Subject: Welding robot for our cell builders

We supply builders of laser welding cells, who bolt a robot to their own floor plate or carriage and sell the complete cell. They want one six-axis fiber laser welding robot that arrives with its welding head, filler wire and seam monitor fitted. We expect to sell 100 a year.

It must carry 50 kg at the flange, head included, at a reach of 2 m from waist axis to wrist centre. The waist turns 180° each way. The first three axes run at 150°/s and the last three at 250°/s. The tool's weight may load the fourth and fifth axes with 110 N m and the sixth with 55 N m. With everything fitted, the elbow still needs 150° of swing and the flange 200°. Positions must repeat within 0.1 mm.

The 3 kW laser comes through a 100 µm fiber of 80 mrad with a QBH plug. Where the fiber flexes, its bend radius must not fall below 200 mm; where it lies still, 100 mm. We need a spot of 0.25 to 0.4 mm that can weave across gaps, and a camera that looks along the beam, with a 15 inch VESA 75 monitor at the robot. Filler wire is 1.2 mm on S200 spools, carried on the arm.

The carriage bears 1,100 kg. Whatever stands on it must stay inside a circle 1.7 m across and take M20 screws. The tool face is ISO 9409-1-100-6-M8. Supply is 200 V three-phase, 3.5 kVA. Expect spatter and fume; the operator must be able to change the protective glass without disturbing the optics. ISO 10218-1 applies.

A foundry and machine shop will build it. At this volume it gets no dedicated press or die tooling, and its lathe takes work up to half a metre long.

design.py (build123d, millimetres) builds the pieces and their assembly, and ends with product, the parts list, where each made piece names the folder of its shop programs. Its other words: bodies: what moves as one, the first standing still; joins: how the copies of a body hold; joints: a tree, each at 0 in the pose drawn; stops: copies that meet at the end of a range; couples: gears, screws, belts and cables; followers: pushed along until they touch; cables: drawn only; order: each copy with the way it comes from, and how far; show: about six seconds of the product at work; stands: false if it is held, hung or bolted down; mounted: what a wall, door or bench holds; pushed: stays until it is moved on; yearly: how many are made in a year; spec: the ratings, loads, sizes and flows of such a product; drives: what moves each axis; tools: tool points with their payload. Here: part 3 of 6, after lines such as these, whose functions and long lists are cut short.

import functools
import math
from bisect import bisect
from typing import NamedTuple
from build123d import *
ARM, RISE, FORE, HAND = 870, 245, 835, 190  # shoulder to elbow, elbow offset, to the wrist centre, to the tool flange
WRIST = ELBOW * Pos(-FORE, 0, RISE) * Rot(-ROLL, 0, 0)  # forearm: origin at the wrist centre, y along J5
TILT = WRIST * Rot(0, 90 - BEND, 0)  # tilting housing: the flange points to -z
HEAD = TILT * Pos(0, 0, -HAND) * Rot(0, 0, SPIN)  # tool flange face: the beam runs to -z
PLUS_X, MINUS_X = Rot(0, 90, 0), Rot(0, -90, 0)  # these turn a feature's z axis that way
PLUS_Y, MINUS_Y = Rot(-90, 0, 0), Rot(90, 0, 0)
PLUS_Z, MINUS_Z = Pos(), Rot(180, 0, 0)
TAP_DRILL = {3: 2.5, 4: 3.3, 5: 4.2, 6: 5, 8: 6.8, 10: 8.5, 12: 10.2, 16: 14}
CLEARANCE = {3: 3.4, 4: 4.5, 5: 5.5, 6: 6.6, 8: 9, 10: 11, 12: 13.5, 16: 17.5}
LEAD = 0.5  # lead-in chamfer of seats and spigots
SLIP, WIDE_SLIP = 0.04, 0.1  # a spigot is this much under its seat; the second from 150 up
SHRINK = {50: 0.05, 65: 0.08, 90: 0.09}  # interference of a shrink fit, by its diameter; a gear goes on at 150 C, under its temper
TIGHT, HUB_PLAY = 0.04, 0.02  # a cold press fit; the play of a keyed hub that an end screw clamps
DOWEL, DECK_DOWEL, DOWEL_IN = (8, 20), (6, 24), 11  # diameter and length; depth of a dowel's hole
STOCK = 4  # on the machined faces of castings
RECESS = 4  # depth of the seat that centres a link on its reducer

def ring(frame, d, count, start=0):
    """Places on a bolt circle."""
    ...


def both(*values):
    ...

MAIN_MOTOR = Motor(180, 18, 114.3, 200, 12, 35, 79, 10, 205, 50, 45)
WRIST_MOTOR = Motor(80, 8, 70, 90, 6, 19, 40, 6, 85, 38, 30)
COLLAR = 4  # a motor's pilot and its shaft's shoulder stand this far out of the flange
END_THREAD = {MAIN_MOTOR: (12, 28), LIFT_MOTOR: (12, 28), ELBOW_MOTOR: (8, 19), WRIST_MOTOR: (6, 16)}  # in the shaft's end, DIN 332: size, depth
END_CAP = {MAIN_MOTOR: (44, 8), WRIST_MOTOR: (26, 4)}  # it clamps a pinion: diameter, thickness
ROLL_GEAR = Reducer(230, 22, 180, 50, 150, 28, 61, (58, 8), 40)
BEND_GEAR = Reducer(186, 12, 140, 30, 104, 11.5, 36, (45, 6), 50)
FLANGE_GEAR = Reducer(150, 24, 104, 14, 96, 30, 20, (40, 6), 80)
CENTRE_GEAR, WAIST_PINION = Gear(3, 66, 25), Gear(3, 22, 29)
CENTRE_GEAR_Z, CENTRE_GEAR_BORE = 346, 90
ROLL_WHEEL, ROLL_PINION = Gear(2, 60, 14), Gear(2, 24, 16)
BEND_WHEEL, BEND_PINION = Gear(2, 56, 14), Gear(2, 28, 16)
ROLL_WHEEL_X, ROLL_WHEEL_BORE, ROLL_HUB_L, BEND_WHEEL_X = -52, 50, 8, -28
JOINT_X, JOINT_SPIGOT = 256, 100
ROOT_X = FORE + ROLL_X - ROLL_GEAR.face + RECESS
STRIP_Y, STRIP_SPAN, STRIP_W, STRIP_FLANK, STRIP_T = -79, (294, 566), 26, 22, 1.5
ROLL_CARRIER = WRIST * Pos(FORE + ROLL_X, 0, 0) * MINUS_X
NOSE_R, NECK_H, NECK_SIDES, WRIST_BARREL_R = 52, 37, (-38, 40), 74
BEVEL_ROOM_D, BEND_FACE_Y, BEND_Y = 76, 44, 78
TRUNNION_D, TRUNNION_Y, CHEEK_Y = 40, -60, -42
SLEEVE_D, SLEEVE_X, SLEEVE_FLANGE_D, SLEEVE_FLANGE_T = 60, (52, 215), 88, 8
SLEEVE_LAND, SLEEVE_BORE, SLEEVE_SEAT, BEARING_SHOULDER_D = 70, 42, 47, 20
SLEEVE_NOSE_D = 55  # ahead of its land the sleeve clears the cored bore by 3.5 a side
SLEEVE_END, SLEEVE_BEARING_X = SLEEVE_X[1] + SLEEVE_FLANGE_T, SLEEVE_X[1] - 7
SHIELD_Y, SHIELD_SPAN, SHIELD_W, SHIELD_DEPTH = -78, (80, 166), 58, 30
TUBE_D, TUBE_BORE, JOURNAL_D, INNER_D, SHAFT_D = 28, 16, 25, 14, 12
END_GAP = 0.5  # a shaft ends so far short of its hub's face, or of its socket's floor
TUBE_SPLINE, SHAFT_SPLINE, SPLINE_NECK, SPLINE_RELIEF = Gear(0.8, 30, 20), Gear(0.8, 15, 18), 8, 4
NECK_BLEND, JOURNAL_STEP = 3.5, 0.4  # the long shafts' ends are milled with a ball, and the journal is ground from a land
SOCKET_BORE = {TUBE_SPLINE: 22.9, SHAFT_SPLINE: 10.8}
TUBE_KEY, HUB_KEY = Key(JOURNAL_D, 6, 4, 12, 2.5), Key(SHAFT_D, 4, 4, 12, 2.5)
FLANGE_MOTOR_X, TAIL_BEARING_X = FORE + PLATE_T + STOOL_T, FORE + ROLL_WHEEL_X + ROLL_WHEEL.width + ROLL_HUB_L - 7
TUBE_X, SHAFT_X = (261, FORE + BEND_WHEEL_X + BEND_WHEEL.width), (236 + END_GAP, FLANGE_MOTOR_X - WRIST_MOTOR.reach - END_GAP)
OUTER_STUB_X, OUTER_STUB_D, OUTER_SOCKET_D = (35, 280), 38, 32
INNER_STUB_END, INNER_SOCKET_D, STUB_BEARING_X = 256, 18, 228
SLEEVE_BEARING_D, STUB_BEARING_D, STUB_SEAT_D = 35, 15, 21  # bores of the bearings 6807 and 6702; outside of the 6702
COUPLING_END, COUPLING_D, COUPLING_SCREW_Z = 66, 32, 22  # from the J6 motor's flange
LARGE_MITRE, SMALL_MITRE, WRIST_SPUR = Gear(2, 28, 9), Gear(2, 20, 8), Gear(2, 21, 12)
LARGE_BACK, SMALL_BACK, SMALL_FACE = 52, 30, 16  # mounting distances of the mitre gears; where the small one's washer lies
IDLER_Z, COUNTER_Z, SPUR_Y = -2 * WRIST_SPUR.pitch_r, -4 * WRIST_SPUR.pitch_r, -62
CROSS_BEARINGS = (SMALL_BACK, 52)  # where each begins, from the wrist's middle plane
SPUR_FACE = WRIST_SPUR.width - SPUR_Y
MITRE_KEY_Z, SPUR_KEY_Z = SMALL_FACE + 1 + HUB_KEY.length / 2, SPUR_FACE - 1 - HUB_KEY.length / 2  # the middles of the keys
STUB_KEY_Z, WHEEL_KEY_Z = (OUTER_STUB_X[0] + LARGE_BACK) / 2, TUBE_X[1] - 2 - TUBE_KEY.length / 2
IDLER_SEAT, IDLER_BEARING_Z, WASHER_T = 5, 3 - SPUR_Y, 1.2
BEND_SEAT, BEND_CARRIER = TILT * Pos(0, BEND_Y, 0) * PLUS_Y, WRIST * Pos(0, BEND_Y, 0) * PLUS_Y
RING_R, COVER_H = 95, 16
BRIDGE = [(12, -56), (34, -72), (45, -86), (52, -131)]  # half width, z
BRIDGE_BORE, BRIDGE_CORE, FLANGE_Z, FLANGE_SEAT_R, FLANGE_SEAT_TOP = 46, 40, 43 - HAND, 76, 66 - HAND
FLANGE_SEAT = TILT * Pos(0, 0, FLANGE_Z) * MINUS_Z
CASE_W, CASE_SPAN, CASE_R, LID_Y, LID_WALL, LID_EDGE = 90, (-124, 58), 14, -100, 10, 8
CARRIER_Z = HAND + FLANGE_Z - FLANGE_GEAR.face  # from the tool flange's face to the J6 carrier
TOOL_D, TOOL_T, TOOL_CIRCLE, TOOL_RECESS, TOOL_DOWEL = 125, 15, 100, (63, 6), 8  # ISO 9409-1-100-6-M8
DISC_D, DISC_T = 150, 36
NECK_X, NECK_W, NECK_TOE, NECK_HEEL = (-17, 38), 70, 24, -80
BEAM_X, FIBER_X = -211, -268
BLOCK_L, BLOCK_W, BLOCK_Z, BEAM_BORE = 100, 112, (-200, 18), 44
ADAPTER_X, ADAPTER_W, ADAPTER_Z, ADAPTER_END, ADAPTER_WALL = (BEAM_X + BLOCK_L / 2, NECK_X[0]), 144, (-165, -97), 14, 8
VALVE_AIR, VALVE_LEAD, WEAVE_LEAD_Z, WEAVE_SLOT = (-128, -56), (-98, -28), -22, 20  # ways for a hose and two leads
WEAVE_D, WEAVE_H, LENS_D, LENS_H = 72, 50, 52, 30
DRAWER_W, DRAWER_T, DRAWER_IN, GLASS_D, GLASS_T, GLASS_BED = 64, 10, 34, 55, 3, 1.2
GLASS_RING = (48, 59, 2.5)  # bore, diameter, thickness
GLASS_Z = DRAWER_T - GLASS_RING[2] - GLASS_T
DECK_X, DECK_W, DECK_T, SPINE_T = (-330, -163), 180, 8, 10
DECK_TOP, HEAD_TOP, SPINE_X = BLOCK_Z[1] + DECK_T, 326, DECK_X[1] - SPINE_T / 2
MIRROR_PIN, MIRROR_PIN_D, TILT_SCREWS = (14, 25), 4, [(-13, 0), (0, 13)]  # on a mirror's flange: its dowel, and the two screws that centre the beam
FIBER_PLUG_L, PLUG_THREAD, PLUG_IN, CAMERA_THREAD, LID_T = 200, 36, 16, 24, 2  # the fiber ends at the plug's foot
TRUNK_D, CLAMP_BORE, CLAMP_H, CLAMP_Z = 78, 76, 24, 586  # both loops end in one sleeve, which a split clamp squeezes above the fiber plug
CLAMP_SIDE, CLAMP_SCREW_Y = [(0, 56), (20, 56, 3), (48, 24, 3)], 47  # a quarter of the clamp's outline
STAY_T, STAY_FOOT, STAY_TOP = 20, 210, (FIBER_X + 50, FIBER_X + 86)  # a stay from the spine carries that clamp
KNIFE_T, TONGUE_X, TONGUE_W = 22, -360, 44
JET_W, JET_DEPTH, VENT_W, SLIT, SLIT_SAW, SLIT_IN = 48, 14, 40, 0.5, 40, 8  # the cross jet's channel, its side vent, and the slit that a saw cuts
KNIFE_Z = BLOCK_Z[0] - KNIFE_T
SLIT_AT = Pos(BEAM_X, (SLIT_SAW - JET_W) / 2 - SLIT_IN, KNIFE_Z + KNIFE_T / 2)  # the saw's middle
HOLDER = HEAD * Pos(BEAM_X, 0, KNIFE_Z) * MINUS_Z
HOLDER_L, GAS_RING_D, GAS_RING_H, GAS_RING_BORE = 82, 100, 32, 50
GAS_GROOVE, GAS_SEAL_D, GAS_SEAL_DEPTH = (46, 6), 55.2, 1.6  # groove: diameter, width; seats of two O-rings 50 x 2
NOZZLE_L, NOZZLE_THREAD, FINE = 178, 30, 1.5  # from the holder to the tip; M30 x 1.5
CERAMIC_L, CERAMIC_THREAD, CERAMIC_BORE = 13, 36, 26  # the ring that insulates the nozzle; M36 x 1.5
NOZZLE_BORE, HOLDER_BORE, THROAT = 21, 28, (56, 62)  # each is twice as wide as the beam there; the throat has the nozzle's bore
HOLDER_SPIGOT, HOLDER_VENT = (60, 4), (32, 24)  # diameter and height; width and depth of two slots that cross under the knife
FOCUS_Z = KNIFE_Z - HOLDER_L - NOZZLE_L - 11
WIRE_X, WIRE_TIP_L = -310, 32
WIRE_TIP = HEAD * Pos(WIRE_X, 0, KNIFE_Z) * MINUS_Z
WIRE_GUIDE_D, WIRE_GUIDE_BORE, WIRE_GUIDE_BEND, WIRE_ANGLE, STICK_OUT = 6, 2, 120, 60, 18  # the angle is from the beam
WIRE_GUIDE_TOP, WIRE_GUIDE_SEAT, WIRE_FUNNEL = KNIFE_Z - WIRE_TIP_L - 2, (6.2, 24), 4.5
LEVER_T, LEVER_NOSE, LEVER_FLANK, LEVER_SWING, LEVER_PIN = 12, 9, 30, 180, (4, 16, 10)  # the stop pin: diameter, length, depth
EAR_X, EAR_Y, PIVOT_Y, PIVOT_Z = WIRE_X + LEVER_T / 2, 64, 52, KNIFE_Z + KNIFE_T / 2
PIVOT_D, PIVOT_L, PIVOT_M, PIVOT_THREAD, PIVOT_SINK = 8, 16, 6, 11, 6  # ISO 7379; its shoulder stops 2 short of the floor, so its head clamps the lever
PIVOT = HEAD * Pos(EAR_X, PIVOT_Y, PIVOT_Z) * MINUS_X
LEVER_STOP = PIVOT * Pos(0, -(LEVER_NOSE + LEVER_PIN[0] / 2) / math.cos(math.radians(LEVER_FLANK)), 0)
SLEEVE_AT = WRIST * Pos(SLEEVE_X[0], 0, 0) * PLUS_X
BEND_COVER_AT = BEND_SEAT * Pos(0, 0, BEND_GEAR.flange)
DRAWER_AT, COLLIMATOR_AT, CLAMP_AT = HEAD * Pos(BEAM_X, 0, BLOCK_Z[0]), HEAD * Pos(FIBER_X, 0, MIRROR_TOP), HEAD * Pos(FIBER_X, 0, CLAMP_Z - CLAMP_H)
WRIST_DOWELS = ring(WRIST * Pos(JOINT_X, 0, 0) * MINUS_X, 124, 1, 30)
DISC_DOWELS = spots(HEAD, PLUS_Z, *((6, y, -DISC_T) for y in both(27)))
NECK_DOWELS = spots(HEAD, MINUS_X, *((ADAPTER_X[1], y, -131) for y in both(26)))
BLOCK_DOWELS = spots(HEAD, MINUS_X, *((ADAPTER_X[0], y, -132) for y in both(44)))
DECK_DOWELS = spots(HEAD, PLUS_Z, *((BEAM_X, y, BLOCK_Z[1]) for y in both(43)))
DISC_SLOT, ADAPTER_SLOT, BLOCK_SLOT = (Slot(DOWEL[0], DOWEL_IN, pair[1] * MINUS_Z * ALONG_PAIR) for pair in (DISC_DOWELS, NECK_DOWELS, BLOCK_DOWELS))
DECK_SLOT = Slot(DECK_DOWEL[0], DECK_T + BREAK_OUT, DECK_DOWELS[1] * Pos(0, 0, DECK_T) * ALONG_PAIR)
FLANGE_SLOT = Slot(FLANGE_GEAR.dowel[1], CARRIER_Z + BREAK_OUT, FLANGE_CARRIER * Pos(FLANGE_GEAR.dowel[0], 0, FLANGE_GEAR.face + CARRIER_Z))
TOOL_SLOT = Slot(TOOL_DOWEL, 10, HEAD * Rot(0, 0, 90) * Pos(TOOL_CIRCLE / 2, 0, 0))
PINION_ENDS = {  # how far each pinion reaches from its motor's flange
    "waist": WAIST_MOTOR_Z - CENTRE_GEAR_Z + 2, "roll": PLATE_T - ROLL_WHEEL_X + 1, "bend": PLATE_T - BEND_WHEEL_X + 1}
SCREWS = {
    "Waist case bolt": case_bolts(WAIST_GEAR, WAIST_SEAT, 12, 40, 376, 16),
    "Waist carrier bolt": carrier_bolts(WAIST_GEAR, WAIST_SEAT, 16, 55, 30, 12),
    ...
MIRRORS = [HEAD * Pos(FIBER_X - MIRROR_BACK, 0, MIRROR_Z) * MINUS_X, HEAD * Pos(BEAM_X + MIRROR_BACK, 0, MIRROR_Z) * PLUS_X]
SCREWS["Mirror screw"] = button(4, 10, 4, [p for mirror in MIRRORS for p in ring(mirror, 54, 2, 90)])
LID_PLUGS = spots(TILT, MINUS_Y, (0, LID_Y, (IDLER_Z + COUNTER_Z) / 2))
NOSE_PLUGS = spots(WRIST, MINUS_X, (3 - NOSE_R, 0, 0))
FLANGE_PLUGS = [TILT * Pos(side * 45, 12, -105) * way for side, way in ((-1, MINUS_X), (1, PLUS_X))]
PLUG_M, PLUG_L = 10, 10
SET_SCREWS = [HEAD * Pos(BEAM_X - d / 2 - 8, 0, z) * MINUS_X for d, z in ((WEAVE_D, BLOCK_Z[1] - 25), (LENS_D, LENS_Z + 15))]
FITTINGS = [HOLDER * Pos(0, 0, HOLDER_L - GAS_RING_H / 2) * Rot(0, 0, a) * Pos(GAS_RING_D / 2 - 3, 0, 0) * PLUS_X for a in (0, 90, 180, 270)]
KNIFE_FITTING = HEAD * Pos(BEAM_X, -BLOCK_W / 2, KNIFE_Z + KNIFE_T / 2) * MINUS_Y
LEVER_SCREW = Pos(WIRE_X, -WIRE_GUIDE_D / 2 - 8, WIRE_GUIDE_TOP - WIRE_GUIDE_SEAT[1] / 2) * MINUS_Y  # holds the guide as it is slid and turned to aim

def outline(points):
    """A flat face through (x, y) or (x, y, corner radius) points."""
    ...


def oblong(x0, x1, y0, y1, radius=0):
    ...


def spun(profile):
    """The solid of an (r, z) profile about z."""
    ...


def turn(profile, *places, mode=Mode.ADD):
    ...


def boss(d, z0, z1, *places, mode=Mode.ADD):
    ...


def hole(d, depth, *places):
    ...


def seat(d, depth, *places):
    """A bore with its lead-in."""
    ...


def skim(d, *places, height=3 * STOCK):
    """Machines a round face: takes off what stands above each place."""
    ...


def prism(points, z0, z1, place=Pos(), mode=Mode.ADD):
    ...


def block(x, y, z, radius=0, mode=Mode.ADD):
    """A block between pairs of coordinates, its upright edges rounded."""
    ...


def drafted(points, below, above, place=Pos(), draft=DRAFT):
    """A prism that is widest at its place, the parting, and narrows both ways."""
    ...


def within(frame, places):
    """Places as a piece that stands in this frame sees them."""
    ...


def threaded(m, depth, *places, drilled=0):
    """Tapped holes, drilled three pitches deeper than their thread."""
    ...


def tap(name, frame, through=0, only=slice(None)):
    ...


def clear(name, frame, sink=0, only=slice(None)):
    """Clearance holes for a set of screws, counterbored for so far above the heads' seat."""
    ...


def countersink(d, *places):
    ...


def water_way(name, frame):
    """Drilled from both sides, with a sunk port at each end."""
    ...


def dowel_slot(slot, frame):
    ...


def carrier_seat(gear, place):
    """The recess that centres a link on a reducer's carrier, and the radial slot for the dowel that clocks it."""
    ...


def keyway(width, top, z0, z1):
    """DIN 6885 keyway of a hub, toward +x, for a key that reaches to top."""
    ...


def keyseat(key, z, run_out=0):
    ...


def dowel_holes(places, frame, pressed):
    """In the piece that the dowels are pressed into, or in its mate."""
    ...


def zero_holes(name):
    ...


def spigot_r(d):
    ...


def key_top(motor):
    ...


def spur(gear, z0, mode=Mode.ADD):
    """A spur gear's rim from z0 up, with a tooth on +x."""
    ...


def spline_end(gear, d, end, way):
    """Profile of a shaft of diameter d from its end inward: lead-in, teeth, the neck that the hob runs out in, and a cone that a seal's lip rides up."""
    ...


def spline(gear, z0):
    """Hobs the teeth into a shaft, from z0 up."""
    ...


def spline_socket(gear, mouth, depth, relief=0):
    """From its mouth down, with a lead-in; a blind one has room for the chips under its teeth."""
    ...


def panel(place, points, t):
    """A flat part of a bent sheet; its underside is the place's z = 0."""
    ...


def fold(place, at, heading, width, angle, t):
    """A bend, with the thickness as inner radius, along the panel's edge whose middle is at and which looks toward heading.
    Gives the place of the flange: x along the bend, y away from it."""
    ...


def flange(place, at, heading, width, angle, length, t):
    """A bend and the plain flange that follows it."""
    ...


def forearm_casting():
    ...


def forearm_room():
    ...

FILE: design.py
def make_forearm():
    front, rear = Pos(JOINT_X, 0, 0) * MINUS_X, Pos(ROOT_X, 0, 0) * PLUS_X
    with BuildPart() as p:
        add(forearm_casting())
        add(forearm_room(), mode=Mode.SUBTRACT)
        skim(200, front, rear)
        seat(JOINT_SPIGOT, 8, front)
        tap("Wrist bolt", WRIST)
        dowel_holes(WRIST_DOWELS, WRIST, True)
        zero_holes("Forearm")
        carrier_seat(ROLL_GEAR, WRIST.inverse() * ROLL_CARRIER)
        seat(40, 8, rear * Pos(0, 0, -RECESS))  # lip seal 28 x 40 x 7
        tap("Roll carrier bolt", WRIST)
        block(STRIP_SPAN, (STRIP_Y - 10, STRIP_Y), both(15), mode=Mode.SUBTRACT)
        tap("Strip screw", WRIST)
    return p.part


def make_strip():
    """The bright cover along the forearm."""
    (x0, x1), t = STRIP_SPAN, STRIP_T
    with BuildPart() as p:
        top = Pos((x0 + x1) / 2, STRIP_Y - t, 0) * PLUS_Y
        panel(top, oblong(*both((x1 - x0) / 2), *both(STRIP_W / 2)), t)
        for side in (-1, 1):
            flange(top, (0, side * STRIP_W / 2), side * 90, x1 - x0, 42, STRIP_FLANK, t)
        clear("Strip screw", WRIST)
    return p.part


# ================================================================ wrist
@functools.cache
def wrist_casting():
    (left, right), r, rear = NECK_SIDES, WRIST_BARREL_R, JOINT_X + 5 + STOCK
    groove = [(r, JOINT_X - 27, 2), (r - 3, JOINT_X - 22, 2), (r + 3, JOINT_X - 15, 3)]  # it sets the flange off from the barrel
    with BuildPart() as p:
        turn([(0, 140), (40, 141), (r, 170, 12), *groove, (r + 3, JOINT_X + STOCK), (JOINT_SPIGOT / 2 + STOCK, JOINT_X + STOCK + 1),
              (JOINT_SPIGOT / 2 + STOCK - 1, rear), (0, rear)], PLUS_X)
        neck = outline([(left + 1.3, -NECK_H, 12), (right - 1.3, -NECK_H, 12), (right, 0), (right - 1.3, NECK_H, 12), (left + 1.3, NECK_H, 12), (left, 0)])
        extrude(Plane.YZ * neck, 165)
        trunnion = TRUNNION_D / 2 + STOCK
        turn([(0, TRUNNION_Y - STOCK), (trunnion, TRUNNION_Y - STOCK + 1), (trunnion, left), (NOSE_R, left + 1, 6), (NOSE_R, BEND_FACE_Y + STOCK - 2),
              (0, BEND_FACE_Y + STOCK)], PLUS_Y)
        drafted(oblong(100, 146, SHIELD_Y - STOCK, -30, 5), -12, 12)  # carries the shield
        drafted(oblong(192, 224, -r - 5, -55, 4), -18, 18)  # pad for the type plate
    return p.part


@functools.cache
def wrist_room():
    r, rear = SLEEVE_D / 2 - 3, JOINT_X + 5 + STOCK
    with BuildPart() as p:
        turn([(0, 0), (r + 4, 0), (r + 4, SLEEVE_X[1] - SLEEVE_LAND), (r, SLEEVE_X[1] - SLEEVE_LAND + 4), (r, SLEEVE_X[1] + 3), (SLEEVE_FLANGE_D / 2 - 2, SLEEVE_X[1] + 3), (SLEEVE_FLANGE_D / 2 - 2, rear), (0, rear)], PLUS_X)
        boss(BEVEL_ROOM_D - 6, 3 - SMALL_BACK, BEND_FACE_Y + STOCK, PLUS_Y)
    return p.part


def cross_shaft_seat(place):
    """The bore for the two bearings 6901 of a cross shaft; place is where it begins."""
    depth = CROSS_BEARINGS[1] + 6 - CROSS_BEARINGS[0]
    seat(24, depth, place)
    hole(BEARING_SHOULDER_D, depth + 8, place)


def make_wrist_body():
    rear, side = Pos(JOINT_X, 0, 0) * PLUS_X, Pos(0, BEND_FACE_Y, 0) * PLUS_Y
    spigot, trunnion = (JOINT_SPIGOT - SLIP) / 2, TRUNNION_D / 2
    with BuildPart() as p:
        add(wrist_casting())
        add(wrist_room(), mode=Mode.SUBTRACT)
        turn([(0, 5), (spigot - LEAD, 5), (spigot, 5 - LEAD), (spigot, 0), (90, 0), (90, 20), (0, 20)], rear, mode=Mode.SUBTRACT)
        hole(SLEEVE_FLANGE_D + 2, JOINT_X + 5 - SLEEVE_X[1], rear * Pos(0, 0, 5))
        seat(SLEEVE_D, SLEEVE_LAND, Pos(SLEEVE_X[1], 0, 0) * PLUS_X)
        tap("Sleeve screw", WRIST)
        clear("Wrist bolt", WRIST)
        dowel_holes(WRIST_DOWELS, WRIST, False)
        boss(16, SCREWS["Wrist bolt"].grip, JOINT_X - 140, *within(WRIST, SCREWS["Wrist bolt"].places), mode=Mode.SUBTRACT)
        skim(2 * NOSE_R + 6, side)
        seat(BEVEL_ROOM_D, BEND_FACE_Y + SMALL_BACK, side)
        cross_shaft_seat(Pos(0, -SMALL_BACK, 0) * PLUS_Y)
        tap("Bend carrier bolt", WRIST)
        hole(BEND_GEAR.dowel[1], 8, side * Pos(-BEND_GEAR.dowel[0], 0, 0))
        turn([(0, -TRUNNION_Y), (trunnion - LEAD, -TRUNNION_Y), (trunnion, -TRUNNION_Y - LEAD), (trunnion, -CHEEK_Y), (trunnion + 2, -CHEEK_Y),
              (trunnion + 2, 1 - NECK_SIDES[0]), (36, 1 - NECK_SIDES[0]), (36, 70), (0, 70)], MINUS_Y, mode=Mode.SUBTRACT)
        block((95, 150), (SHIELD_Y - 10, SHIELD_Y), both(15), mode=Mode.SUBTRACT)
        tap("Shield screw", WRIST)
        skim(18, *within(WRIST, NOSE_PLUGS))
        hole(PLUG_M, 14, *within(WRIST, NOSE_PLUGS))
        zero_holes("Wrist body")
    return p.part


def make_shield():
    """The bright guard on the wrist's neck."""
    (x0, x1), t, half = SHIELD_SPAN, STRIP_T, SHIELD_W / 2 - 2 * STRIP_T
    length = x1 - x0
    with BuildPart() as p:
        top = Pos(x0, SHIELD_Y - t, 0) * PLUS_Y
        panel(top, oblong(0, length, -half, half), t)
        for side in (-1, 1):
            leg = fold(top, (length / 2, side * half), side * 90, length, 90, t)
            corners = [(-length / 2, 0), (length / 2, 0), (length / 2, 8), (length / 2 - 18, 8), (6, SHIELD_DEPTH), (-length / 2, SHIELD_DEPTH)]
            panel(leg, [(side * x, y) for x, y in corners], t)
        flange(top, (0, 0), 180, 2 * half - 2, 90, SHIELD_DEPTH, t)
        clear("Shield screw", WRIST)
    return p.part


def make_bearing_sleeve():
    """Holds the outer stub's bearings, 6005 and 6807, and the lip seal that keeps the wrist's grease out of the forearm."""
    r, length = (SLEEVE_D - SLIP) / 2, SLEEVE_X[1] - SLEEVE_X[0]
    end, rim, nose, land = length + SLEEVE_FLANGE_T, SLEEVE_FLANGE_D / 2, SLEEVE_NOSE_D / 2, length - SLEEVE_LAND + 4
    with BuildPart() as p:
        turn([(SLEEVE_BORE / 2, 0), (nose - LEAD, 0), (nose, LEAD), (nose, land - 5), (r, land), (r, length), (rim, length), (rim, end), (SLEEVE_BORE / 2, end)])
        seat(SLEEVE_SEAT, 12, MINUS_Z)
        seat(SLEEVE_SEAT, SLEEVE_END - SLEEVE_BEARING_X, Pos(0, 0, end))
        clear("Sleeve screw", SLEEVE_AT)
    return p.part


@functools.cache
def tilt_casting():
    inner, outer, top = BEND_Y - BEND_GEAR.depth, BEND_Y + STOCK, FLANGE_SEAT_TOP
    with BuildPart() as p:
        section = [*((x, z, 6) for x, z in BRIDGE[:-1]), BRIDGE[-1], (-BRIDGE[-1][0], BRIDGE[-1][1]), *((-x, z, 6) for x, z in BRIDGE[-2::-1])]
        prism([(0, BRIDGE[0][1] + 1), *section], -inner - 8, STOCK + 1 - CHEEK_Y, MINUS_Y)
        for side in (-1, 1):  # draft on its end
            prism([(0, CHEEK_Y - STOCK - 1), (side * 60, CHEEK_Y - STOCK + 1), (side * 60, CHEEK_Y - 10)], FLANGE_Z, 0, mode=Mode.SUBTRACT)
        drafted(oblong(inner, BEND_Y - 6, top - 10, -76, 4), -55, 55, Plane.YZ.location)
        turn([(0, inner - 5), (RING_R, inner + 3.5, 4), (RING_R, outer), (0, outer)], PLUS_Y)
        turn([(0, top + 6), (FLANGE_SEAT_R, top - 1, 3), (FLANGE_SEAT_R, FLANGE_Z - STOCK), (0, FLANGE_Z - STOCK)])
    return p.part


@functools.cache
def tilt_rooms():
    """The room of the J5 reducer, and that of the mitre gears with the J6 reducer's seat."""
    bend = PLUS_Y * spun(oblong(0, BEND_GEAR.spigot / 2 - STOCK, BEND_Y - BEND_GEAR.depth - 6, BEND_Y + STOCK))
    with BuildPart() as gears:
        turn([(0, CHEEK_Y - STOCK - 2), (BRIDGE_CORE / 2, CHEEK_Y - STOCK - 2), (BRIDGE_CORE / 2, 32, 8), (0, 32)], Pos(0, 0, COUNTER_Z) * PLUS_Y)
        prism(oblong(*both(30), -122, COUNTER_Z - 4, 12), -50, 24, MINUS_Y)
        boss(BRIDGE_CORE - 2, FLANGE_Z, COUNTER_Z)
        boss(FLANGE_GEAR.spigot - 2 * STOCK, FLANGE_Z - STOCK, FLANGE_Z + FLANGE_GEAR.depth - 3)
    return bend, gears.part


def make_tilt_housing():
    ring_face, flange_face = within(TILT, [BEND_SEAT, FLANGE_SEAT])
    cheek = Pos(0, CHEEK_Y, COUNTER_Z) * MINUS_Y
    with BuildPart() as p:
        add(tilt_casting())
        add(tilt_rooms(), mode=Mode.SUBTRACT)
        skim(2 * RING_R + 4, ring_face)
        seat(BEND_GEAR.spigot, BEND_GEAR.depth + 2, ring_face)
        tap("Bend case bolt", TILT)
        skim(2 * FLANGE_SEAT_R + 4, flange_face)
        seat(FLANGE_GEAR.spigot, FLANGE_GEAR.depth + 0.5, flange_face)
        hole(BRIDGE_BORE, COUNTER_Z - FLANGE_Z - 6, flange_face)
        tap("Flange case bolt", TILT)
        block(both(60), (-90, CHEEK_Y), (CASE_SPAN[0] - 1, -40), mode=Mode.SUBTRACT)
        seat(BRIDGE_BORE, -CHEEK_Y - 8, cheek)
        tap("Gear case bolt", TILT)
        skim(18, *within(TILT, FLANGE_PLUGS))
        hole(PLUG_M, 17, *within(TILT, FLANGE_PLUGS))
        zero_holes("Tilt housing")
    return p.part


def make_bend_cover():
    r, inner = BEND_GEAR.d / 2, BEND_GEAR.carrier / 2 + 4
    with BuildPart() as p:
        turn([(inner, 0), (r, 0), (r, 6), (r - 1, 7), (r - 19, 7), (r - 28, COVER_H), (0, COVER_H), (0, 6), (inner, 6)])
        clear("Bend case bolt", BEND_COVER_AT)
        hole(PLUG_M, COVER_H, Pos(0, 0, COVER_H))
    return p.part


def case_outline():
    return oblong(*both(CASE_W / 2), *CASE_SPAN, CASE_R)


def make_gear_case():
    """The tilting housing's left cheek: it rides on the trunnion and carries the idler and the countershaft."""
    spigot, inner = (BRIDGE_BORE - SLIP) / 2, Pos(0, CHEEK_Y, 0) * PLUS_Y
    height = -CHEEK_Y - SMALL_BACK
    with BuildPart() as p:
        prism(case_outline(), -CHEEK_Y, -TRUNNION_Y, MINUS_Y)
        turn([(0, 0), (spigot, 0), (spigot, height - LEAD), (spigot - LEAD, height), (0, height)], Pos(0, 0, COUNTER_Z) * inner)
        cross_shaft_seat(Pos(0, -SMALL_BACK, COUNTER_Z) * PLUS_Y)
        seat(52, 7, inner)  # bearing 6808
        hole(48, 20, inner)
        seat(SHAFT_D, IDLER_SEAT, Pos(0, TRUNNION_Y, IDLER_Z) * MINUS_Y)
        tap("Idler screw", TILT, through=CHEEK_Y - TRUNNION_Y - IDLER_SEAT)
        clear("Gear case bolt", TILT)
        tap("Gear lid screw", TILT, through=CHEEK_Y - TRUNNION_Y)
    return p.part


def lid_pocket():
    return oblong(*both(WRIST_SPUR.tip_r + 3), CASE_SPAN[0] + 10, CASE_SPAN[1] - 10, 18)


def make_gear_lid():
    with BuildPart() as p:
        prism(case_outline(), -TRUNNION_Y, -LID_Y, MINUS_Y)
        fillet(p.faces().sort_by(Axis.Y)[0].edges(), LID_EDGE)
        prism(lid_pocket(), -TRUNNION_Y, -LID_Y - LID_WALL, MINUS_Y, Mode.SUBTRACT)
        clear("Gear case bolt", TILT, sink=10)
        clear("Gear lid screw", TILT, sink=10)
        hole(PLUG_M, LID_WALL, *within(TILT, LID_PLUGS))
    return p.part


def make_tool_flange():
    """ISO 9409-1-100-6-M8."""
    r = TOOL_D / 2
    with BuildPart() as p:
        turn([(0, 0), (r - 1, 0), (r, 1), (r, TOOL_T - LEAD), (r - LEAD, TOOL_T), (0, TOOL_T)])
        seat(*TOOL_RECESS, MINUS_Z)
        seat(FLANGE_GEAR.carrier, TOOL_T - CARRIER_Z, Pos(0, 0, TOOL_T))
        dowel_slot(FLANGE_SLOT, HEAD)
        clear("Flange carrier bolt", HEAD, sink=8)
        tap("Tool bolt", HEAD, through=TOOL_T)
        hole(TOOL_DOWEL, 10, Pos(0, TOOL_CIRCLE / 2, 0) * MINUS_Z)
        zero_holes("Tool flange")
    return p.part


# ================================================================ gears and shafts
def pinion(gear, motor, end, hub):
    """Keyed on its motor, from the shaft's shoulder to end; only its nose touches the shoulder, clear of the motor's housing."""
    nose, back = motor.shaft / 2 + 2.5, COLLAR + 1
    with BuildPart() as p:
        spur(gear, end - gear.width)
        turn([(0, COLLAR), (nose, COLLAR), (nose, back), (hub / 2 - LEAD, back), (hub / 2, back + LEAD), (hub / 2, end - gear.width), (0, end - gear.width)])
        seat(motor.shaft, end, Pos(0, 0, COLLAR) * MINUS_Z)
        keyway(motor.key, key_top(motor), 0, end)
    return p.part


def end_cap(motor):
    """Centred in a pinion's bore, it stays clear of the shaft's end."""
    (d, t), spigot, bore = END_CAP[motor], motor.shaft / 2 - 0.1, CLEARANCE[END_THREAD[motor][0]] / 2
    with BuildPart() as p:
        turn([(bore, -1.5), (spigot - LEAD, -1.5), (spigot, LEAD - 1.5), (spigot, 0), (d / 2, 0), (d / 2, t - LEAD), (d / 2 - LEAD, t), (bore, t)])
    return p.part


def make_large_end_cap():
    return end_cap(MAIN_MOTOR)


def make_small_end_cap():
    return end_cap(WRIST_MOTOR)


def make_centre_gear():
    """Shrunk on the waist reducer's input."""
    with BuildPart() as p:
        spur(CENTRE_GEAR, 0)
        seat(CENTRE_GEAR_BORE - SHRINK[CENTRE_GEAR_BORE], CENTRE_GEAR.width, MINUS_Z)
    return p.part


def make_waist_pinion():
    return pinion(WAIST_PINION, MAIN_MOTOR, PINION_ENDS["waist"], 54)


def make_roll_wheel():
    """Shrunk on the roll reducer's input; its hub holds the bearing 6805 that carries the tube shaft's rear end."""
    end = ROLL_WHEEL.width + ROLL_HUB_L
    with BuildPart() as p:
        spur(ROLL_WHEEL, 0)
        boss(64, 0, end)
        seat(ROLL_WHEEL_BORE - SHRINK[ROLL_WHEEL_BORE], ROLL_WHEEL.width, MINUS_Z)
        seat(37, 7, Pos(0, 0, end))
        hole(34, end, MINUS_Z)
    return p.part


def make_roll_pinion():
    return pinion(ROLL_PINION, WRIST_MOTOR, PINION_ENDS["roll"], 34)


def make_bend_pinion():
    return pinion(BEND_PINION, WRIST_MOTOR, PINION_ENDS["bend"], 34)


def make_bend_wheel():
    """Keyed and pressed on the tube shaft, up to the bearing, and drawn off by two M6 holes; its hub holds the inner shaft's lip seal."""
    nose, end = TAIL_BEARING_X + 7 - FORE - BEND_WHEEL_X, BEND_WHEEL.width + 7
    with BuildPart() as p:
        spur(BEND_WHEEL, 0)
        boss(TUBE_D, nose, 0)
        boss(38, 0, end)
        seat(JOURNAL_D - TIGHT, end - nose, Pos(0, 0, nose) * MINUS_Z)
        seat(30, 7, Pos(0, 0, end))  # lip seal 14 x 30 x 7
        keyway(TUBE_KEY.width, TUBE_KEY.top, nose, end)
        hole(6, BEND_WHEEL.width, *ring(MINUS_Z, 70, 2, 90))
    return p.part


def make_wrist_spur():
    """Keyed on the cross shaft and on the countershaft; an end screw clamps its hub against the bearing's inner ring."""
    hub = -SPUR_Y - CROSS_BEARINGS[1] - 6
    with BuildPart() as p:
        spur(WRIST_SPUR, 0)
        boss(15, -hub, 0)
        seat(SHAFT_D, WRIST_SPUR.width + hub, Pos(0, 0, -hub) * MINUS_Z)
        keyway(HUB_KEY.width, HUB_KEY.top, -hub, WRIST_SPUR.width)
    return p.part


def make_idler():
    with BuildPart() as p:
        spur(WRIST_SPUR, 0)
        seat(24, 9, Pos(0, 0, WRIST_SPUR.width))  # bearing 6901
        hole(BEARING_SHOULDER_D, WRIST_SPUR.width, MINUS_Z)
    return p.part


def make_idler_pin():
    """A sleeve in the gear case; the screw through it clamps the bearing's inner ring on its collar."""
    r, foot, bore = SHAFT_D / 2, SHAFT_D / 2 - 0.01, CLEARANCE[5] / 2
    z0, z1, z2, z3 = -TRUNNION_Y - IDLER_SEAT + 0.3, -TRUNNION_Y, IDLER_BEARING_Z, IDLER_BEARING_Z + 5.7
    with BuildPart() as p:
        turn([(bore, z0), (foot - LEAD, z0), (foot, z0 + LEAD), (foot, z1), (7.5, z1), (7.5, z2), (r, z2), (r, z3 - LEAD), (r - LEAD, z3), (bore, z3)])
    return p.part


def mitre_end():
    """Profile of a shaft from its end, through a small mitre gear, to the seat of the bearing behind it."""
    r, z = (SHAFT_D - HUB_PLAY) / 2, SMALL_FACE + END_GAP
    return [(0, z), (r - LEAD, z), (r, z + LEAD), (r, SMALL_BACK + END_GAP), (SHAFT_D / 2, SMALL_BACK + END_GAP)]


def hub_seat(end, way, key_z):
    """At a shaft's end, which looks along way: the key's seat and the end screw's thread."""
    keyseat(HUB_KEY, key_z, way * HUB_KEY.width)
    threaded(4, 10, Pos(0, 0, end) * (PLUS_Z if way > 0 else MINUS_Z))


def make_cross_shaft():
    """From a mitre gear to a spur gear, with a collar between its two bearings."""
    r, loose, end = SHAFT_D / 2, (SHAFT_D - HUB_PLAY) / 2, SPUR_FACE - END_GAP
    a, b, c = CROSS_BEARINGS[0] + 6, CROSS_BEARINGS[1], CROSS_BEARINGS[1] + 6 - END_GAP
    with BuildPart() as p:
        turn([*mitre_end(), (r, a), (7.5, a), (7.5, b), (r, b), (r, c), (loose, c), (loose, end - LEAD), (loose - LEAD, end), (0, end)])
        hub_seat(SMALL_FACE + END_GAP, -1, MITRE_KEY_Z)
        hub_seat(end, 1, SPUR_KEY_Z)
    return p.part


def journal_end(stock=0):
    """Profile of the tube shaft's rear end, with so much left on the journal."""
    r, land, (_, end) = JOURNAL_D / 2 + stock, JOURNAL_D / 2 + JOURNAL_STEP, TUBE_X
    step = [(land, TAIL_BEARING_X), (r, TAIL_BEARING_X)] * (r < land)
    return [(TUBE_D / 2, TAIL_BEARING_X - 5), (land, TAIL_BEARING_X - 3, NECK_BLEND), *step, (r, end - LEAD - stock), (r - LEAD - stock, end)]


def make_tube_shaft():
    """Drives J5 through the forearm. The bearing 6805 holds its rear end, and the outer stub its spline."""
    (x0, x1), bore = TUBE_X, TUBE_BORE / 2
    with BuildPart() as p:
        turn([(bore, x0), *spline_end(TUBE_SPLINE, TUBE_D, x0, 1), *journal_end(), (bore, x1)])
        spline(TUBE_SPLINE, x0)
        keyseat(TUBE_KEY, WHEEL_KEY_Z)
    return p.part


def make_outer_stub():
    """In the wrist, from the tube shaft to the large mitre gear; the wrist's lip seal runs on its socket."""
    (x0, x1), bore, r, body, socket = OUTER_STUB_X, TUBE_BORE / 2, JOURNAL_D / 2, OUTER_STUB_D / 2, OUTER_SOCKET_D / 2
    front, rear, teeth = SLEEVE_X[0] + 12, SLEEVE_BEARING_X, TUBE_SPLINE.width - 2
    floor, mouth = STUB_BEARING_X - 1, SOCKET_BORE[TUBE_SPLINE] / 2
    with BuildPart() as p:
        turn([(bore, x0), (r - LEAD, x0), (r, x0 + LEAD), (r, front), (r + 3, front), (body, front + 6), (body, rear), (SLEEVE_BEARING_D / 2, rear),
              (SLEEVE_BEARING_D / 2, rear + 7), (socket, rear + 8), (socket, x1 - 3), (socket - 1, x1), (bore, x1)])
        spline_socket(TUBE_SPLINE, x1, teeth, SPLINE_RELIEF)
        turn([(0, floor), (STUB_SEAT_D / 2, floor), (STUB_SEAT_D / 2, floor + 6), (mouth, floor + 8), (mouth, x1), (0, x1)], mode=Mode.SUBTRACT)  # for the bearing 6702, with room behind it
        keyseat(TUBE_KEY, STUB_KEY_Z)
    return p.part


def make_inner_shaft():
    """Drives J6 through the tube shaft. It floats between its splines, and whirls at 4500 rpm, a third above its top speed.
    Ground straight to 0.05 after hardening, it bows 0.11 at that speed, in a gap of 1."""
    x0, x1 = SHAFT_X
    with BuildPart() as p:
        turn([(0, x0), *spline_end(SHAFT_SPLINE, INNER_D, x0, 1), *spline_end(SHAFT_SPLINE, INNER_D, x1, -1)[::-1], (0, x1)])
        spline(SHAFT_SPLINE, x0)
        spline(SHAFT_SPLINE, x1 - SHAFT_SPLINE.width)
    return p.part


def make_inner_stub():
    """In the outer stub, from the inner shaft to the small mitre gear; the bearing 6801 locates it, and a sealed 6702 carries its socket."""
    front, rear, end, socket = SMALL_BACK + 5, STUB_BEARING_X, INNER_STUB_END, INNER_SOCKET_D / 2
    with BuildPart() as p:
        turn([*mitre_end(), (SHAFT_D / 2, front), (INNER_D / 2, front), (INNER_D / 2, rear - 1), (STUB_BEARING_D / 2, rear), (STUB_BEARING_D / 2, rear + 4),
              (socket - LEAD, rear + 4), (socket, rear + 4 + LEAD), (socket, end - LEAD), (socket - LEAD, end), (0, end)])
        hub_seat(SMALL_FACE + END_GAP, -1, MITRE_KEY_Z)
        spline_socket(SHAFT_SPLINE, end, SHAFT_SPLINE.width - 2, SPLINE_RELIEF)
    return p.part


def key_slot():
    half, end = WRIST_MOTOR.key / 2, WRIST_MOTOR.reach - 1
    return [(-half, 0), (half, 0), (half, end, 2.5), (-half, end, 2.5)]


def make_coupling():
    """Keyed and locked on the J6 motor; its loose spline takes up the offset between motor and inner shaft."""
    r, z0 = COUPLING_D / 2, COLLAR + 2
    with BuildPart() as p:
        turn([(0, z0), (r - LEAD, z0), (r, z0 + LEAD), (r, COUPLING_END - 1), (r - 1, COUPLING_END), (0, COUPLING_END)])
        seat(WRIST_MOTOR.shaft, WRIST_MOTOR.reach - z0, Pos(0, 0, z0) * MINUS_Z)
        spline_socket(SHAFT_SPLINE, COUPLING_END, COUPLING_END - WRIST_MOTOR.reach)
        prism(key_slot(), -17, -6, MINUS_Y, Mode.SUBTRACT)
        hole(5, r, Pos(r, 0, COUPLING_SCREW_Z) * PLUS_X)
    return p.part


# ================================================================ welding head
def make_head_disc():
    r, spigot, height = DISC_D / 2, (TOOL_RECESS[0] - SLIP) / 2, TOOL_RECESS[1] - 1
    with BuildPart() as p:
        turn([(0, -DISC_T), (r - 1, -DISC_T), (r, 1 - DISC_T), (r, -1), (r - 1, 0), (spigot, 0), (spigot, height - LEAD), (spigot - LEAD, height), (0, height)])
        clear("Tool bolt", HEAD, sink=13)
        dowel_holes(DISC_DOWELS[:1], HEAD, False)
        dowel_slot(DISC_SLOT, HEAD)
        clear("Neck bolt", HEAD, sink=12)
        dowel_slot(TOOL_SLOT, HEAD)
    return p.part


def neck_outline():
    (x0, x1), z = NECK_X, ADAPTER_Z[0]
    return [(x0, -DISC_T), (x0, z), (x0 + NECK_TOE, z), (x1, NECK_HEEL), (x1, -DISC_T)]


def make_head_neck():
    with BuildPart() as p:
        prism(neck_outline(), *both(NECK_W / 2), MINUS_Y)
        tap("Neck bolt", HEAD)
        tap("Adapter bolt", HEAD)
        dowel_holes(DISC_DOWELS + NECK_DOWELS, HEAD, True)
    return p.part


def adapter_pocket():
    return oblong(ADAPTER_X[0] + ADAPTER_END, ADAPTER_X[1] - ADAPTER_END, *both(ADAPTER_W / 2 - ADAPTER_WALL), 12)

def make_head_adapter():
    """A box, open below, that reaches from the neck to the focus block."""
    with BuildPart() as p:
        block(ADAPTER_X, both(ADAPTER_W / 2), ADAPTER_Z)
        prism(adapter_pocket(), ADAPTER_Z[0], ADAPTER_Z[1] - ADAPTER_WALL, mode=Mode.SUBTRACT)
        clear("Adapter bolt", HEAD)
        length = ADAPTER_X[1] - ADAPTER_X[0]
        boss(15, length - ADAPTER_END, length, *within(HEAD, SCREWS["Adapter bolt"].places), mode=Mode.SUBTRACT)  # for the driver
        tap("Block bolt", HEAD, through=ADAPTER_END)
        dowel_holes(NECK_DOWELS[:1], HEAD, False)
        dowel_slot(ADAPTER_SLOT, HEAD)
        dowel_holes(BLOCK_DOWELS, HEAD, True)
        tap("Adapter lid screw", HEAD)
        tap("Lamp screw", HEAD, through=ADAPTER_WALL)
        clear("Valve screw", HEAD)
        for d, at in ((11, VALVE_AIR), (6.6, VALVE_LEAD)):
            hole(d, ADAPTER_WALL, Pos(*at, ADAPTER_Z[1]))
    return p.part


def make_adapter_lid():
    with BuildPart() as p:
        block(ADAPTER_X, (0, ADAPTER_W / 2), (ADAPTER_Z[0] - LID_T, ADAPTER_Z[0]), 2)
        clear("Adapter lid screw", HEAD)
    return p.part


def drawer_slot(past=1):
    """Its mouth is flared, as a lead-in and to clear the drawer's fillets."""
    half, face = DRAWER_W / 2, -BLOCK_W / 2
    side = [(half + 3.5 + past, face - past), (half, face + 3.5), (half, DRAWER_IN, 8)]
    return [(BEAM_X + x, *rest) for x, *rest in side] + [(BEAM_X - x, *rest) for x, *rest in side[::-1]]


def weave_slot(past=1):
    """Seen from the block's back; the weave motor's socket slides down it."""
    half, top, end = WEAVE_SLOT / 2, BLOCK_Z[1] + past, WEAVE_LEAD_Z - WEAVE_SLOT / 2
    return [(-half, top), (-half, end, 8), (half, end, 8), (half, top)]


def make_focus_block():
    """Holds the weaving optic, the focusing lens and the cover glass drawer."""
    bottom, top = BLOCK_Z
    with BuildPart() as p:
        block((BEAM_X - BLOCK_L / 2, BEAM_X + BLOCK_L / 2), both(BLOCK_W / 2), BLOCK_Z)
        hole(BEAM_BORE, top - bottom, Pos(BEAM_X, 0, top))
        seat(WEAVE_D, WEAVE_H, Pos(BEAM_X, 0, top))
        prism(drawer_slot(), bottom, bottom + DRAWER_T, mode=Mode.SUBTRACT)
        seat(LENS_D, LENS_H + 2, Pos(BEAM_X, 0, bottom + DRAWER_T) * MINUS_Z)
        prism(weave_slot(), BEAM_X + WEAVE_D / 2 - 3, BEAM_X + BLOCK_L / 2, Plane.YZ.location, Mode.SUBTRACT)
        dowel_holes(BLOCK_DOWELS[:1], HEAD, False)
        dowel_slot(BLOCK_SLOT, HEAD)
        hole(DECK_DOWEL[0], DECK_T, *within(HEAD, DECK_DOWELS))
        clear("Block bolt", HEAD, sink=BLOCK_L)
        for name in ("Mirror block bolt", "Knife bolt", "Drawer screw"):
            tap(name, HEAD)
        for place in within(HEAD, SET_SCREWS):
            boss(5, -9, 20, place, mode=Mode.SUBTRACT)
        water_way("Focus block", HEAD)
    return p.part


def drawer_outline():
    half, ear, y = DRAWER_W / 2 - 0.1, DRAWER_W / 2 + 13, -BLOCK_W / 2
    return [(-ear, y - 6), (ear, y - 6), (ear, y), (half, y, 3.2), (half, DRAWER_IN - 0.2, 9), (-half, DRAWER_IN - 0.2, 9), (-half, y, 3.2), (-ear, y)]


def make_drawer():
    """The cover glass is changed with it. The glass lies sunk; an O-ring under it presses the ring on it against the block."""
    with BuildPart() as p:
        prism(drawer_outline(), 0.1, DRAWER_T - 0.1)
        seat(GLASS_RING[1], GLASS_RING[2] + 0.4, Pos(0, 0, DRAWER_T - 0.1))
        hole(GLASS_D, DRAWER_T - GLASS_Z + GLASS_BED, Pos(0, 0, DRAWER_T))
        hole(BEAM_BORE, DRAWER_T, MINUS_Z)
        clear("Drawer screw", DRAWER_AT)
    return p.part


def make_glass_ring():
    """It, and not the glass, slides under the block; then it keeps dust from the lens."""
    bore, r, t = GLASS_RING[0] / 2, GLASS_RING[1] / 2 - 0.1, GLASS_RING[2]
    with BuildPart() as p:
        turn([(bore, 0), (r, 0), (r, t - 0.6), (r - 1, t), (bore, t)])
    return p.part


def knife_outline():
    """With the tongue, and on the far side the ear that the wire guide swings on."""
    x0, x1, half, tongue = BEAM_X - BLOCK_L / 2, BEAM_X + BLOCK_L / 2, BLOCK_W / 2, TONGUE_W / 2
    ear = [(x0, half, 10), (x0 - 16, EAR_Y, 10), (EAR_X, EAR_Y, 2), (EAR_X, tongue, 8.5)]
    return [(x1, half, 3), *ear, (TONGUE_X, tongue, 6), (TONGUE_X, -tongue, 6), (x0, -tongue, 10), (x0, -half, 3), (x1, -half, 3)]


def jet_channel(past=1):
    """It begins at the slit, and is open at the far side."""
    return oblong(BEAM_X - JET_W / 2, BEAM_X + JET_W / 2, -JET_W / 2, BLOCK_W / 2 + past + 6, 6.5)


def jet_vent(past=1):
    return oblong(BEAM_X, BEAM_X + BLOCK_L / 2 + past + 6, *both(VENT_W / 2), 6.5)


def make_air_knife():
    """A flat jet, 32 wide, crosses the beam in an open gap under the cover glass; the tongue carries the wire's drive and tip."""
    port, depth = HEAD.inverse() * KNIFE_FITTING, (BLOCK_W - JET_W) / 2 - 4
    with BuildPart() as p:
        prism(knife_outline(), KNIFE_Z, BLOCK_Z[0])
        for gap in (jet_channel(), jet_vent()):
            prism(gap, BLOCK_Z[0] - JET_DEPTH, BLOCK_Z[0], mode=Mode.SUBTRACT)
        seat(HOLDER_SPIGOT[0], HOLDER_SPIGOT[1] + 0.2, HEAD.inverse() * HOLDER)
        hole(HOLDER_BORE, KNIFE_T, HEAD.inverse() * HOLDER)
        threaded(8, 10, port, drilled=depth)
        turn([(0, -depth), (TAP_DRILL[8] / 2, -depth), (0, -depth - 2)], port, mode=Mode.SUBTRACT)
        boss(SLIT_SAW, *both(SLIT / 2), SLIT_AT, mode=Mode.SUBTRACT)
        clear("Knife bolt", HEAD, sink=8)
        clear("Wire head screw", HEAD, sink=8)
        tap("Holder screw", HEAD)
        hole(10, KNIFE_T, HEAD.inverse() * WIRE_TIP)
        hole(PIVOT_D, PIVOT_SINK, HEAD.inverse() * PIVOT)
        threaded(PIVOT_M, PIVOT_THREAD, HEAD.inverse() * PIVOT * Pos(0, 0, -PIVOT_SINK))
        hole(LEVER_PIN[0], LEVER_PIN[2], HEAD.inverse() * LEVER_STOP)
    return p.part


def holder_vents():
    return [(oblong(*both(64), *both(HOLDER_VENT[0] / 2), 11), Rot(0, 0, a)) for a in (0, 90)]


def make_nozzle_holder():
    """The groove in its neck leads the gas from the ring's ports to its own four holes, however the ring is turned. Of 40 l/min, half goes down the nozzle
    and half up the throat, which keeps air out. The vents, five times as wide as the knife's hole, leave 2 Pa of the cross jet's stir at the throat; it holds 7."""
    (d, high), neck, step, end = HOLDER_SPIGOT, (GAS_RING_BORE - SLIP) / 2, HOLDER_L - GAS_RING_H, HOLDER_L - 0.2
    spigot, ports, (top, mouth) = spigot_r(d), Pos(0, 0, HOLDER_L - GAS_RING_H / 2), THROAT
    with BuildPart() as p:
        turn([(0, -high), (spigot - LEAD, -high), (spigot, LEAD - high), (spigot, 0), (48, 0), (48, 12), (35, 12), (35, step), (neck, step), (neck, end - LEAD),
              (neck - LEAD, end), (0, end)])
        boss(HOLDER_BORE, -high, top, mode=Mode.SUBTRACT)
        hole(NOZZLE_BORE, HOLDER_L, Pos(0, 0, end))
        boss(CERAMIC_THREAD - FINE, mouth, end, mode=Mode.SUBTRACT)
        boss(CERAMIC_THREAD, HOLDER_L - 13, end, mode=Mode.SUBTRACT)
        for slot, way in holder_vents():
            prism(slot, -high, HOLDER_VENT[1], way, Mode.SUBTRACT)
        clear("Holder screw", HOLDER)
        water_way("Nozzle holder", HOLDER)
        turn(oblong(GAS_GROOVE[0] / 2, neck + 1, *both(GAS_GROOVE[1] / 2)), ports, mode=Mode.SUBTRACT)
        boss(3, *both(30), ports * PLUS_X, ports * PLUS_Y, mode=Mode.SUBTRACT)
    return p.part


def make_gas_ring():
    """Feeds shielding gas into the nozzle from four sides; the ceramic ring clamps it between two O-rings."""
    r, z0 = GAS_RING_D / 2, HOLDER_L - GAS_RING_H
    fittings = within(HOLDER, FITTINGS)
    with BuildPart() as p:
        turn([(0, z0), (r - 3, z0), (r, z0 + 3), (r, HOLDER_L - 6), (r - 6, HOLDER_L), (0, HOLDER_L)])
        seat(GAS_RING_BORE, GAS_RING_H, Pos(0, 0, z0 + GAS_SEAL_DEPTH) * MINUS_Z)
        hole(GAS_SEAL_D, GAS_SEAL_DEPTH, Pos(0, 0, z0) * MINUS_Z, Pos(0, 0, HOLDER_L))
        skim(16, *fittings)
        threaded(8, 10, *fittings, drilled=25)
    return p.part


def make_nozzle():
    """The gas fills its whole bore. The beam is 9.3 wide where it enters, and comes to its focus 11 past the tip. It is the height sensor's electrode, so no metal stands in it."""
    r, bore, z = NOZZLE_THREAD / 2, NOZZLE_BORE / 2, CERAMIC_L
    with BuildPart() as p:
        turn([(bore, z - 10), (r - 1, z - 10), (r, z - 9), (r, z - 3), (r - 1.2, z - 3), (r - 1.2, z), (24, z), (24, 16), (21, 40), (13, 54), (13, NOZZLE_L - 16),
              (bore + 0.5, NOZZLE_L), (bore, NOZZLE_L)])
    return p.part


def make_wire_tip():
    """Its narrow mouth hands the 1.2 wire to the guide's funnel."""
    end = WIRE_TIP_L
    with BuildPart() as p:
        turn([(1.5, -14), (4.3, -14), (5, -13.3), (5, -3), (3.8, -3), (3.8, 0), (10, 0), (10, end - 10), (4.5, end), (0.8, end), (0.8, end - 7.75), (1.5, end - 8)])
    return p.part


def guide_line():
    """The wire guide's mouth, knee and end as it is swung in, each as (x, z)."""
    angle = math.radians(WIRE_ANGLE)
    return [(WIRE_X, WIRE_GUIDE_TOP), (WIRE_X, FOCUS_Z + (BEAM_X - WIRE_X) / math.tan(angle)), (BEAM_X - STICK_OUT * math.sin(angle), FOCUS_Z + STICK_OUT * math.cos(angle))]


def make_wire_guide():
    """Leads the wire to the focus, 30 degrees above the work."""
    mouth = Pos(WIRE_X, 0, WIRE_GUIDE_TOP)
    with BuildPart() as p:
        with BuildLine(Plane.XZ):
            FilletPolyline(*guide_line(), radius=WIRE_GUIDE_BEND)
        with BuildSketch(Plane(mouth)):
            Circle(WIRE_GUIDE_D / 2)
            Circle(WIRE_GUIDE_BORE / 2, mode=Mode.SUBTRACT)
        sweep()
        countersink(WIRE_FUNNEL, mouth)
    return p.part


def lever_outline():
    """As (y, z), swung in. One flank of its nose then lies on the stop pin, and the other when it is parked."""
    slope, top, foot = math.tan(math.radians(LEVER_FLANK)), WIRE_GUIDE_TOP, WIRE_GUIDE_TOP - WIRE_GUIDE_SEAT[1]
    apex = PIVOT_Z + LEVER_NOSE / math.sin(math.radians(LEVER_FLANK))
    return [(PIVOT_Y, apex, LEVER_NOSE), (PIVOT_Y - (apex - top) * slope, top, 8), (-12, top, 2), (-12, foot, 2), (20, foot, 6), (PIVOT_Y + 28 * slope, apex - 28, 4)]


def make_guide_lever():
    """Carries the wire guide."""
    with BuildPart() as p:
        prism(lever_outline(), EAR_X - LEVER_T, EAR_X, Plane.YZ.location)
        seat(PIVOT_D, LEVER_T, HEAD.inverse() * PIVOT * Pos(0, 0, LEVER_T))
        hole(*WIRE_GUIDE_SEAT, Pos(WIRE_X, 0, WIRE_GUIDE_TOP))
        boss(5, -11, 1, LEVER_SCREW, mode=Mode.SUBTRACT)
    return p.part


def make_deck():
    """The floor of the head's cover."""
    with BuildPart() as p:
        block(DECK_X, both(DECK_W / 2), (BLOCK_Z[1], DECK_TOP))
        fillet(p.edges().filter_by(Axis.Z).group_by(Axis.X)[0], 3)
        hole(BEAM_BORE, DECK_T, Pos(BEAM_X, 0, DECK_TOP))
        hole(20, DECK_T, *(Pos(FIBER_X - 7, y, DECK_TOP) for y in both(70)))  # for leads and hoses
        boss(DECK_DOWEL[0], 0, DECK_T, *within(HEAD, DECK_DOWELS[:1]), mode=Mode.SUBTRACT)
        dowel_slot(DECK_SLOT, HEAD)
        for name in ("Mirror block bolt", "Spine screw", "Sensor screw"):
            clear(name, HEAD)
        tap("Head cover screw", HEAD, only=slice(4))
    return p.part


def spine_outline():
    """As (y, z); its upper corners clear the hood's bends."""
    half = DECK_W / 2
    return [(-half, DECK_TOP), (half, DECK_TOP), (half, HEAD_TOP, 3), (-half, HEAD_TOP, 3)]


def make_spine():
    with BuildPart() as p:
        prism(spine_outline(), DECK_X[1] - SPINE_T, DECK_X[1], Plane.YZ.location)
        tap("Spine screw", HEAD)
        tap("Hood screw", HEAD)
        tap("Head cover screw", HEAD, only=slice(4, 8))
        tap("Stay bolt", HEAD, through=SPINE_T)
        boss(5.5, 0, 30, *(HEAD.inverse() * MIRRORS[1] * Pos(*at) for at in TILT_SCREWS), mode=Mode.SUBTRACT)  # for the key that tilts the mirror
    return p.part


def stay_outline():
    x, (front, back), top = DECK_X[1], STAY_TOP, CLAMP_Z - CLAMP_H
    return [(x, STAY_FOOT), (x + STAY_T, STAY_FOOT, 4), (x + STAY_T, HEAD_TOP + 10, 40), (back, top - 24, 40), (back, top), (front, top), (front, top - 20, 10),
            (x - 12, HEAD_TOP + 40, 40), (x, HEAD_TOP + 10, 12)]


def make_clamp_stay():
    """Leads the pull of the loops into the spine, past the fiber plug."""
    with BuildPart() as p:
        prism(stay_outline(), *both(STAY_T / 2), MINUS_Y)
        clear("Stay bolt", HEAD)
        tap("Clamp screw", HEAD)
    return p.part


def clamp_half(side, *tail):
    """The outline of a half of the head's clamp, on this side of its split."""
    edge = [(side * x, y, *r) for x, y, *r in CLAMP_SIDE] + list(tail)
    return edge + [(x, -y, *r) for x, y, *r in edge[::-1]]


def make_conduit_clamp():
    """The half that stands on the stay. With its cap it squeezes the loops' sleeve by 2, so their pull never reaches the fiber plug."""
    with BuildPart() as p:
        prism(clamp_half(1, (CLAMP_SIDE[-1][0], STAY_T / 2, 7), (STAY_TOP[1] - FIBER_X, STAY_T / 2, 3)), 0, CLAMP_H)
        hole(CLAMP_BORE, CLAMP_H, MINUS_Z)
        clear("Clamp screw", CLAMP_AT)
        tap("Clamp cap screw", CLAMP_AT)
    return p.part


def make_clamp_cap():
    with BuildPart() as p:
        prism(clamp_half(-1), 0, CLAMP_H)
        hole(CLAMP_BORE, CLAMP_H, MINUS_Z)
        clear("Clamp cap screw", CLAMP_AT, sink=CLAMP_H)
    return p.part
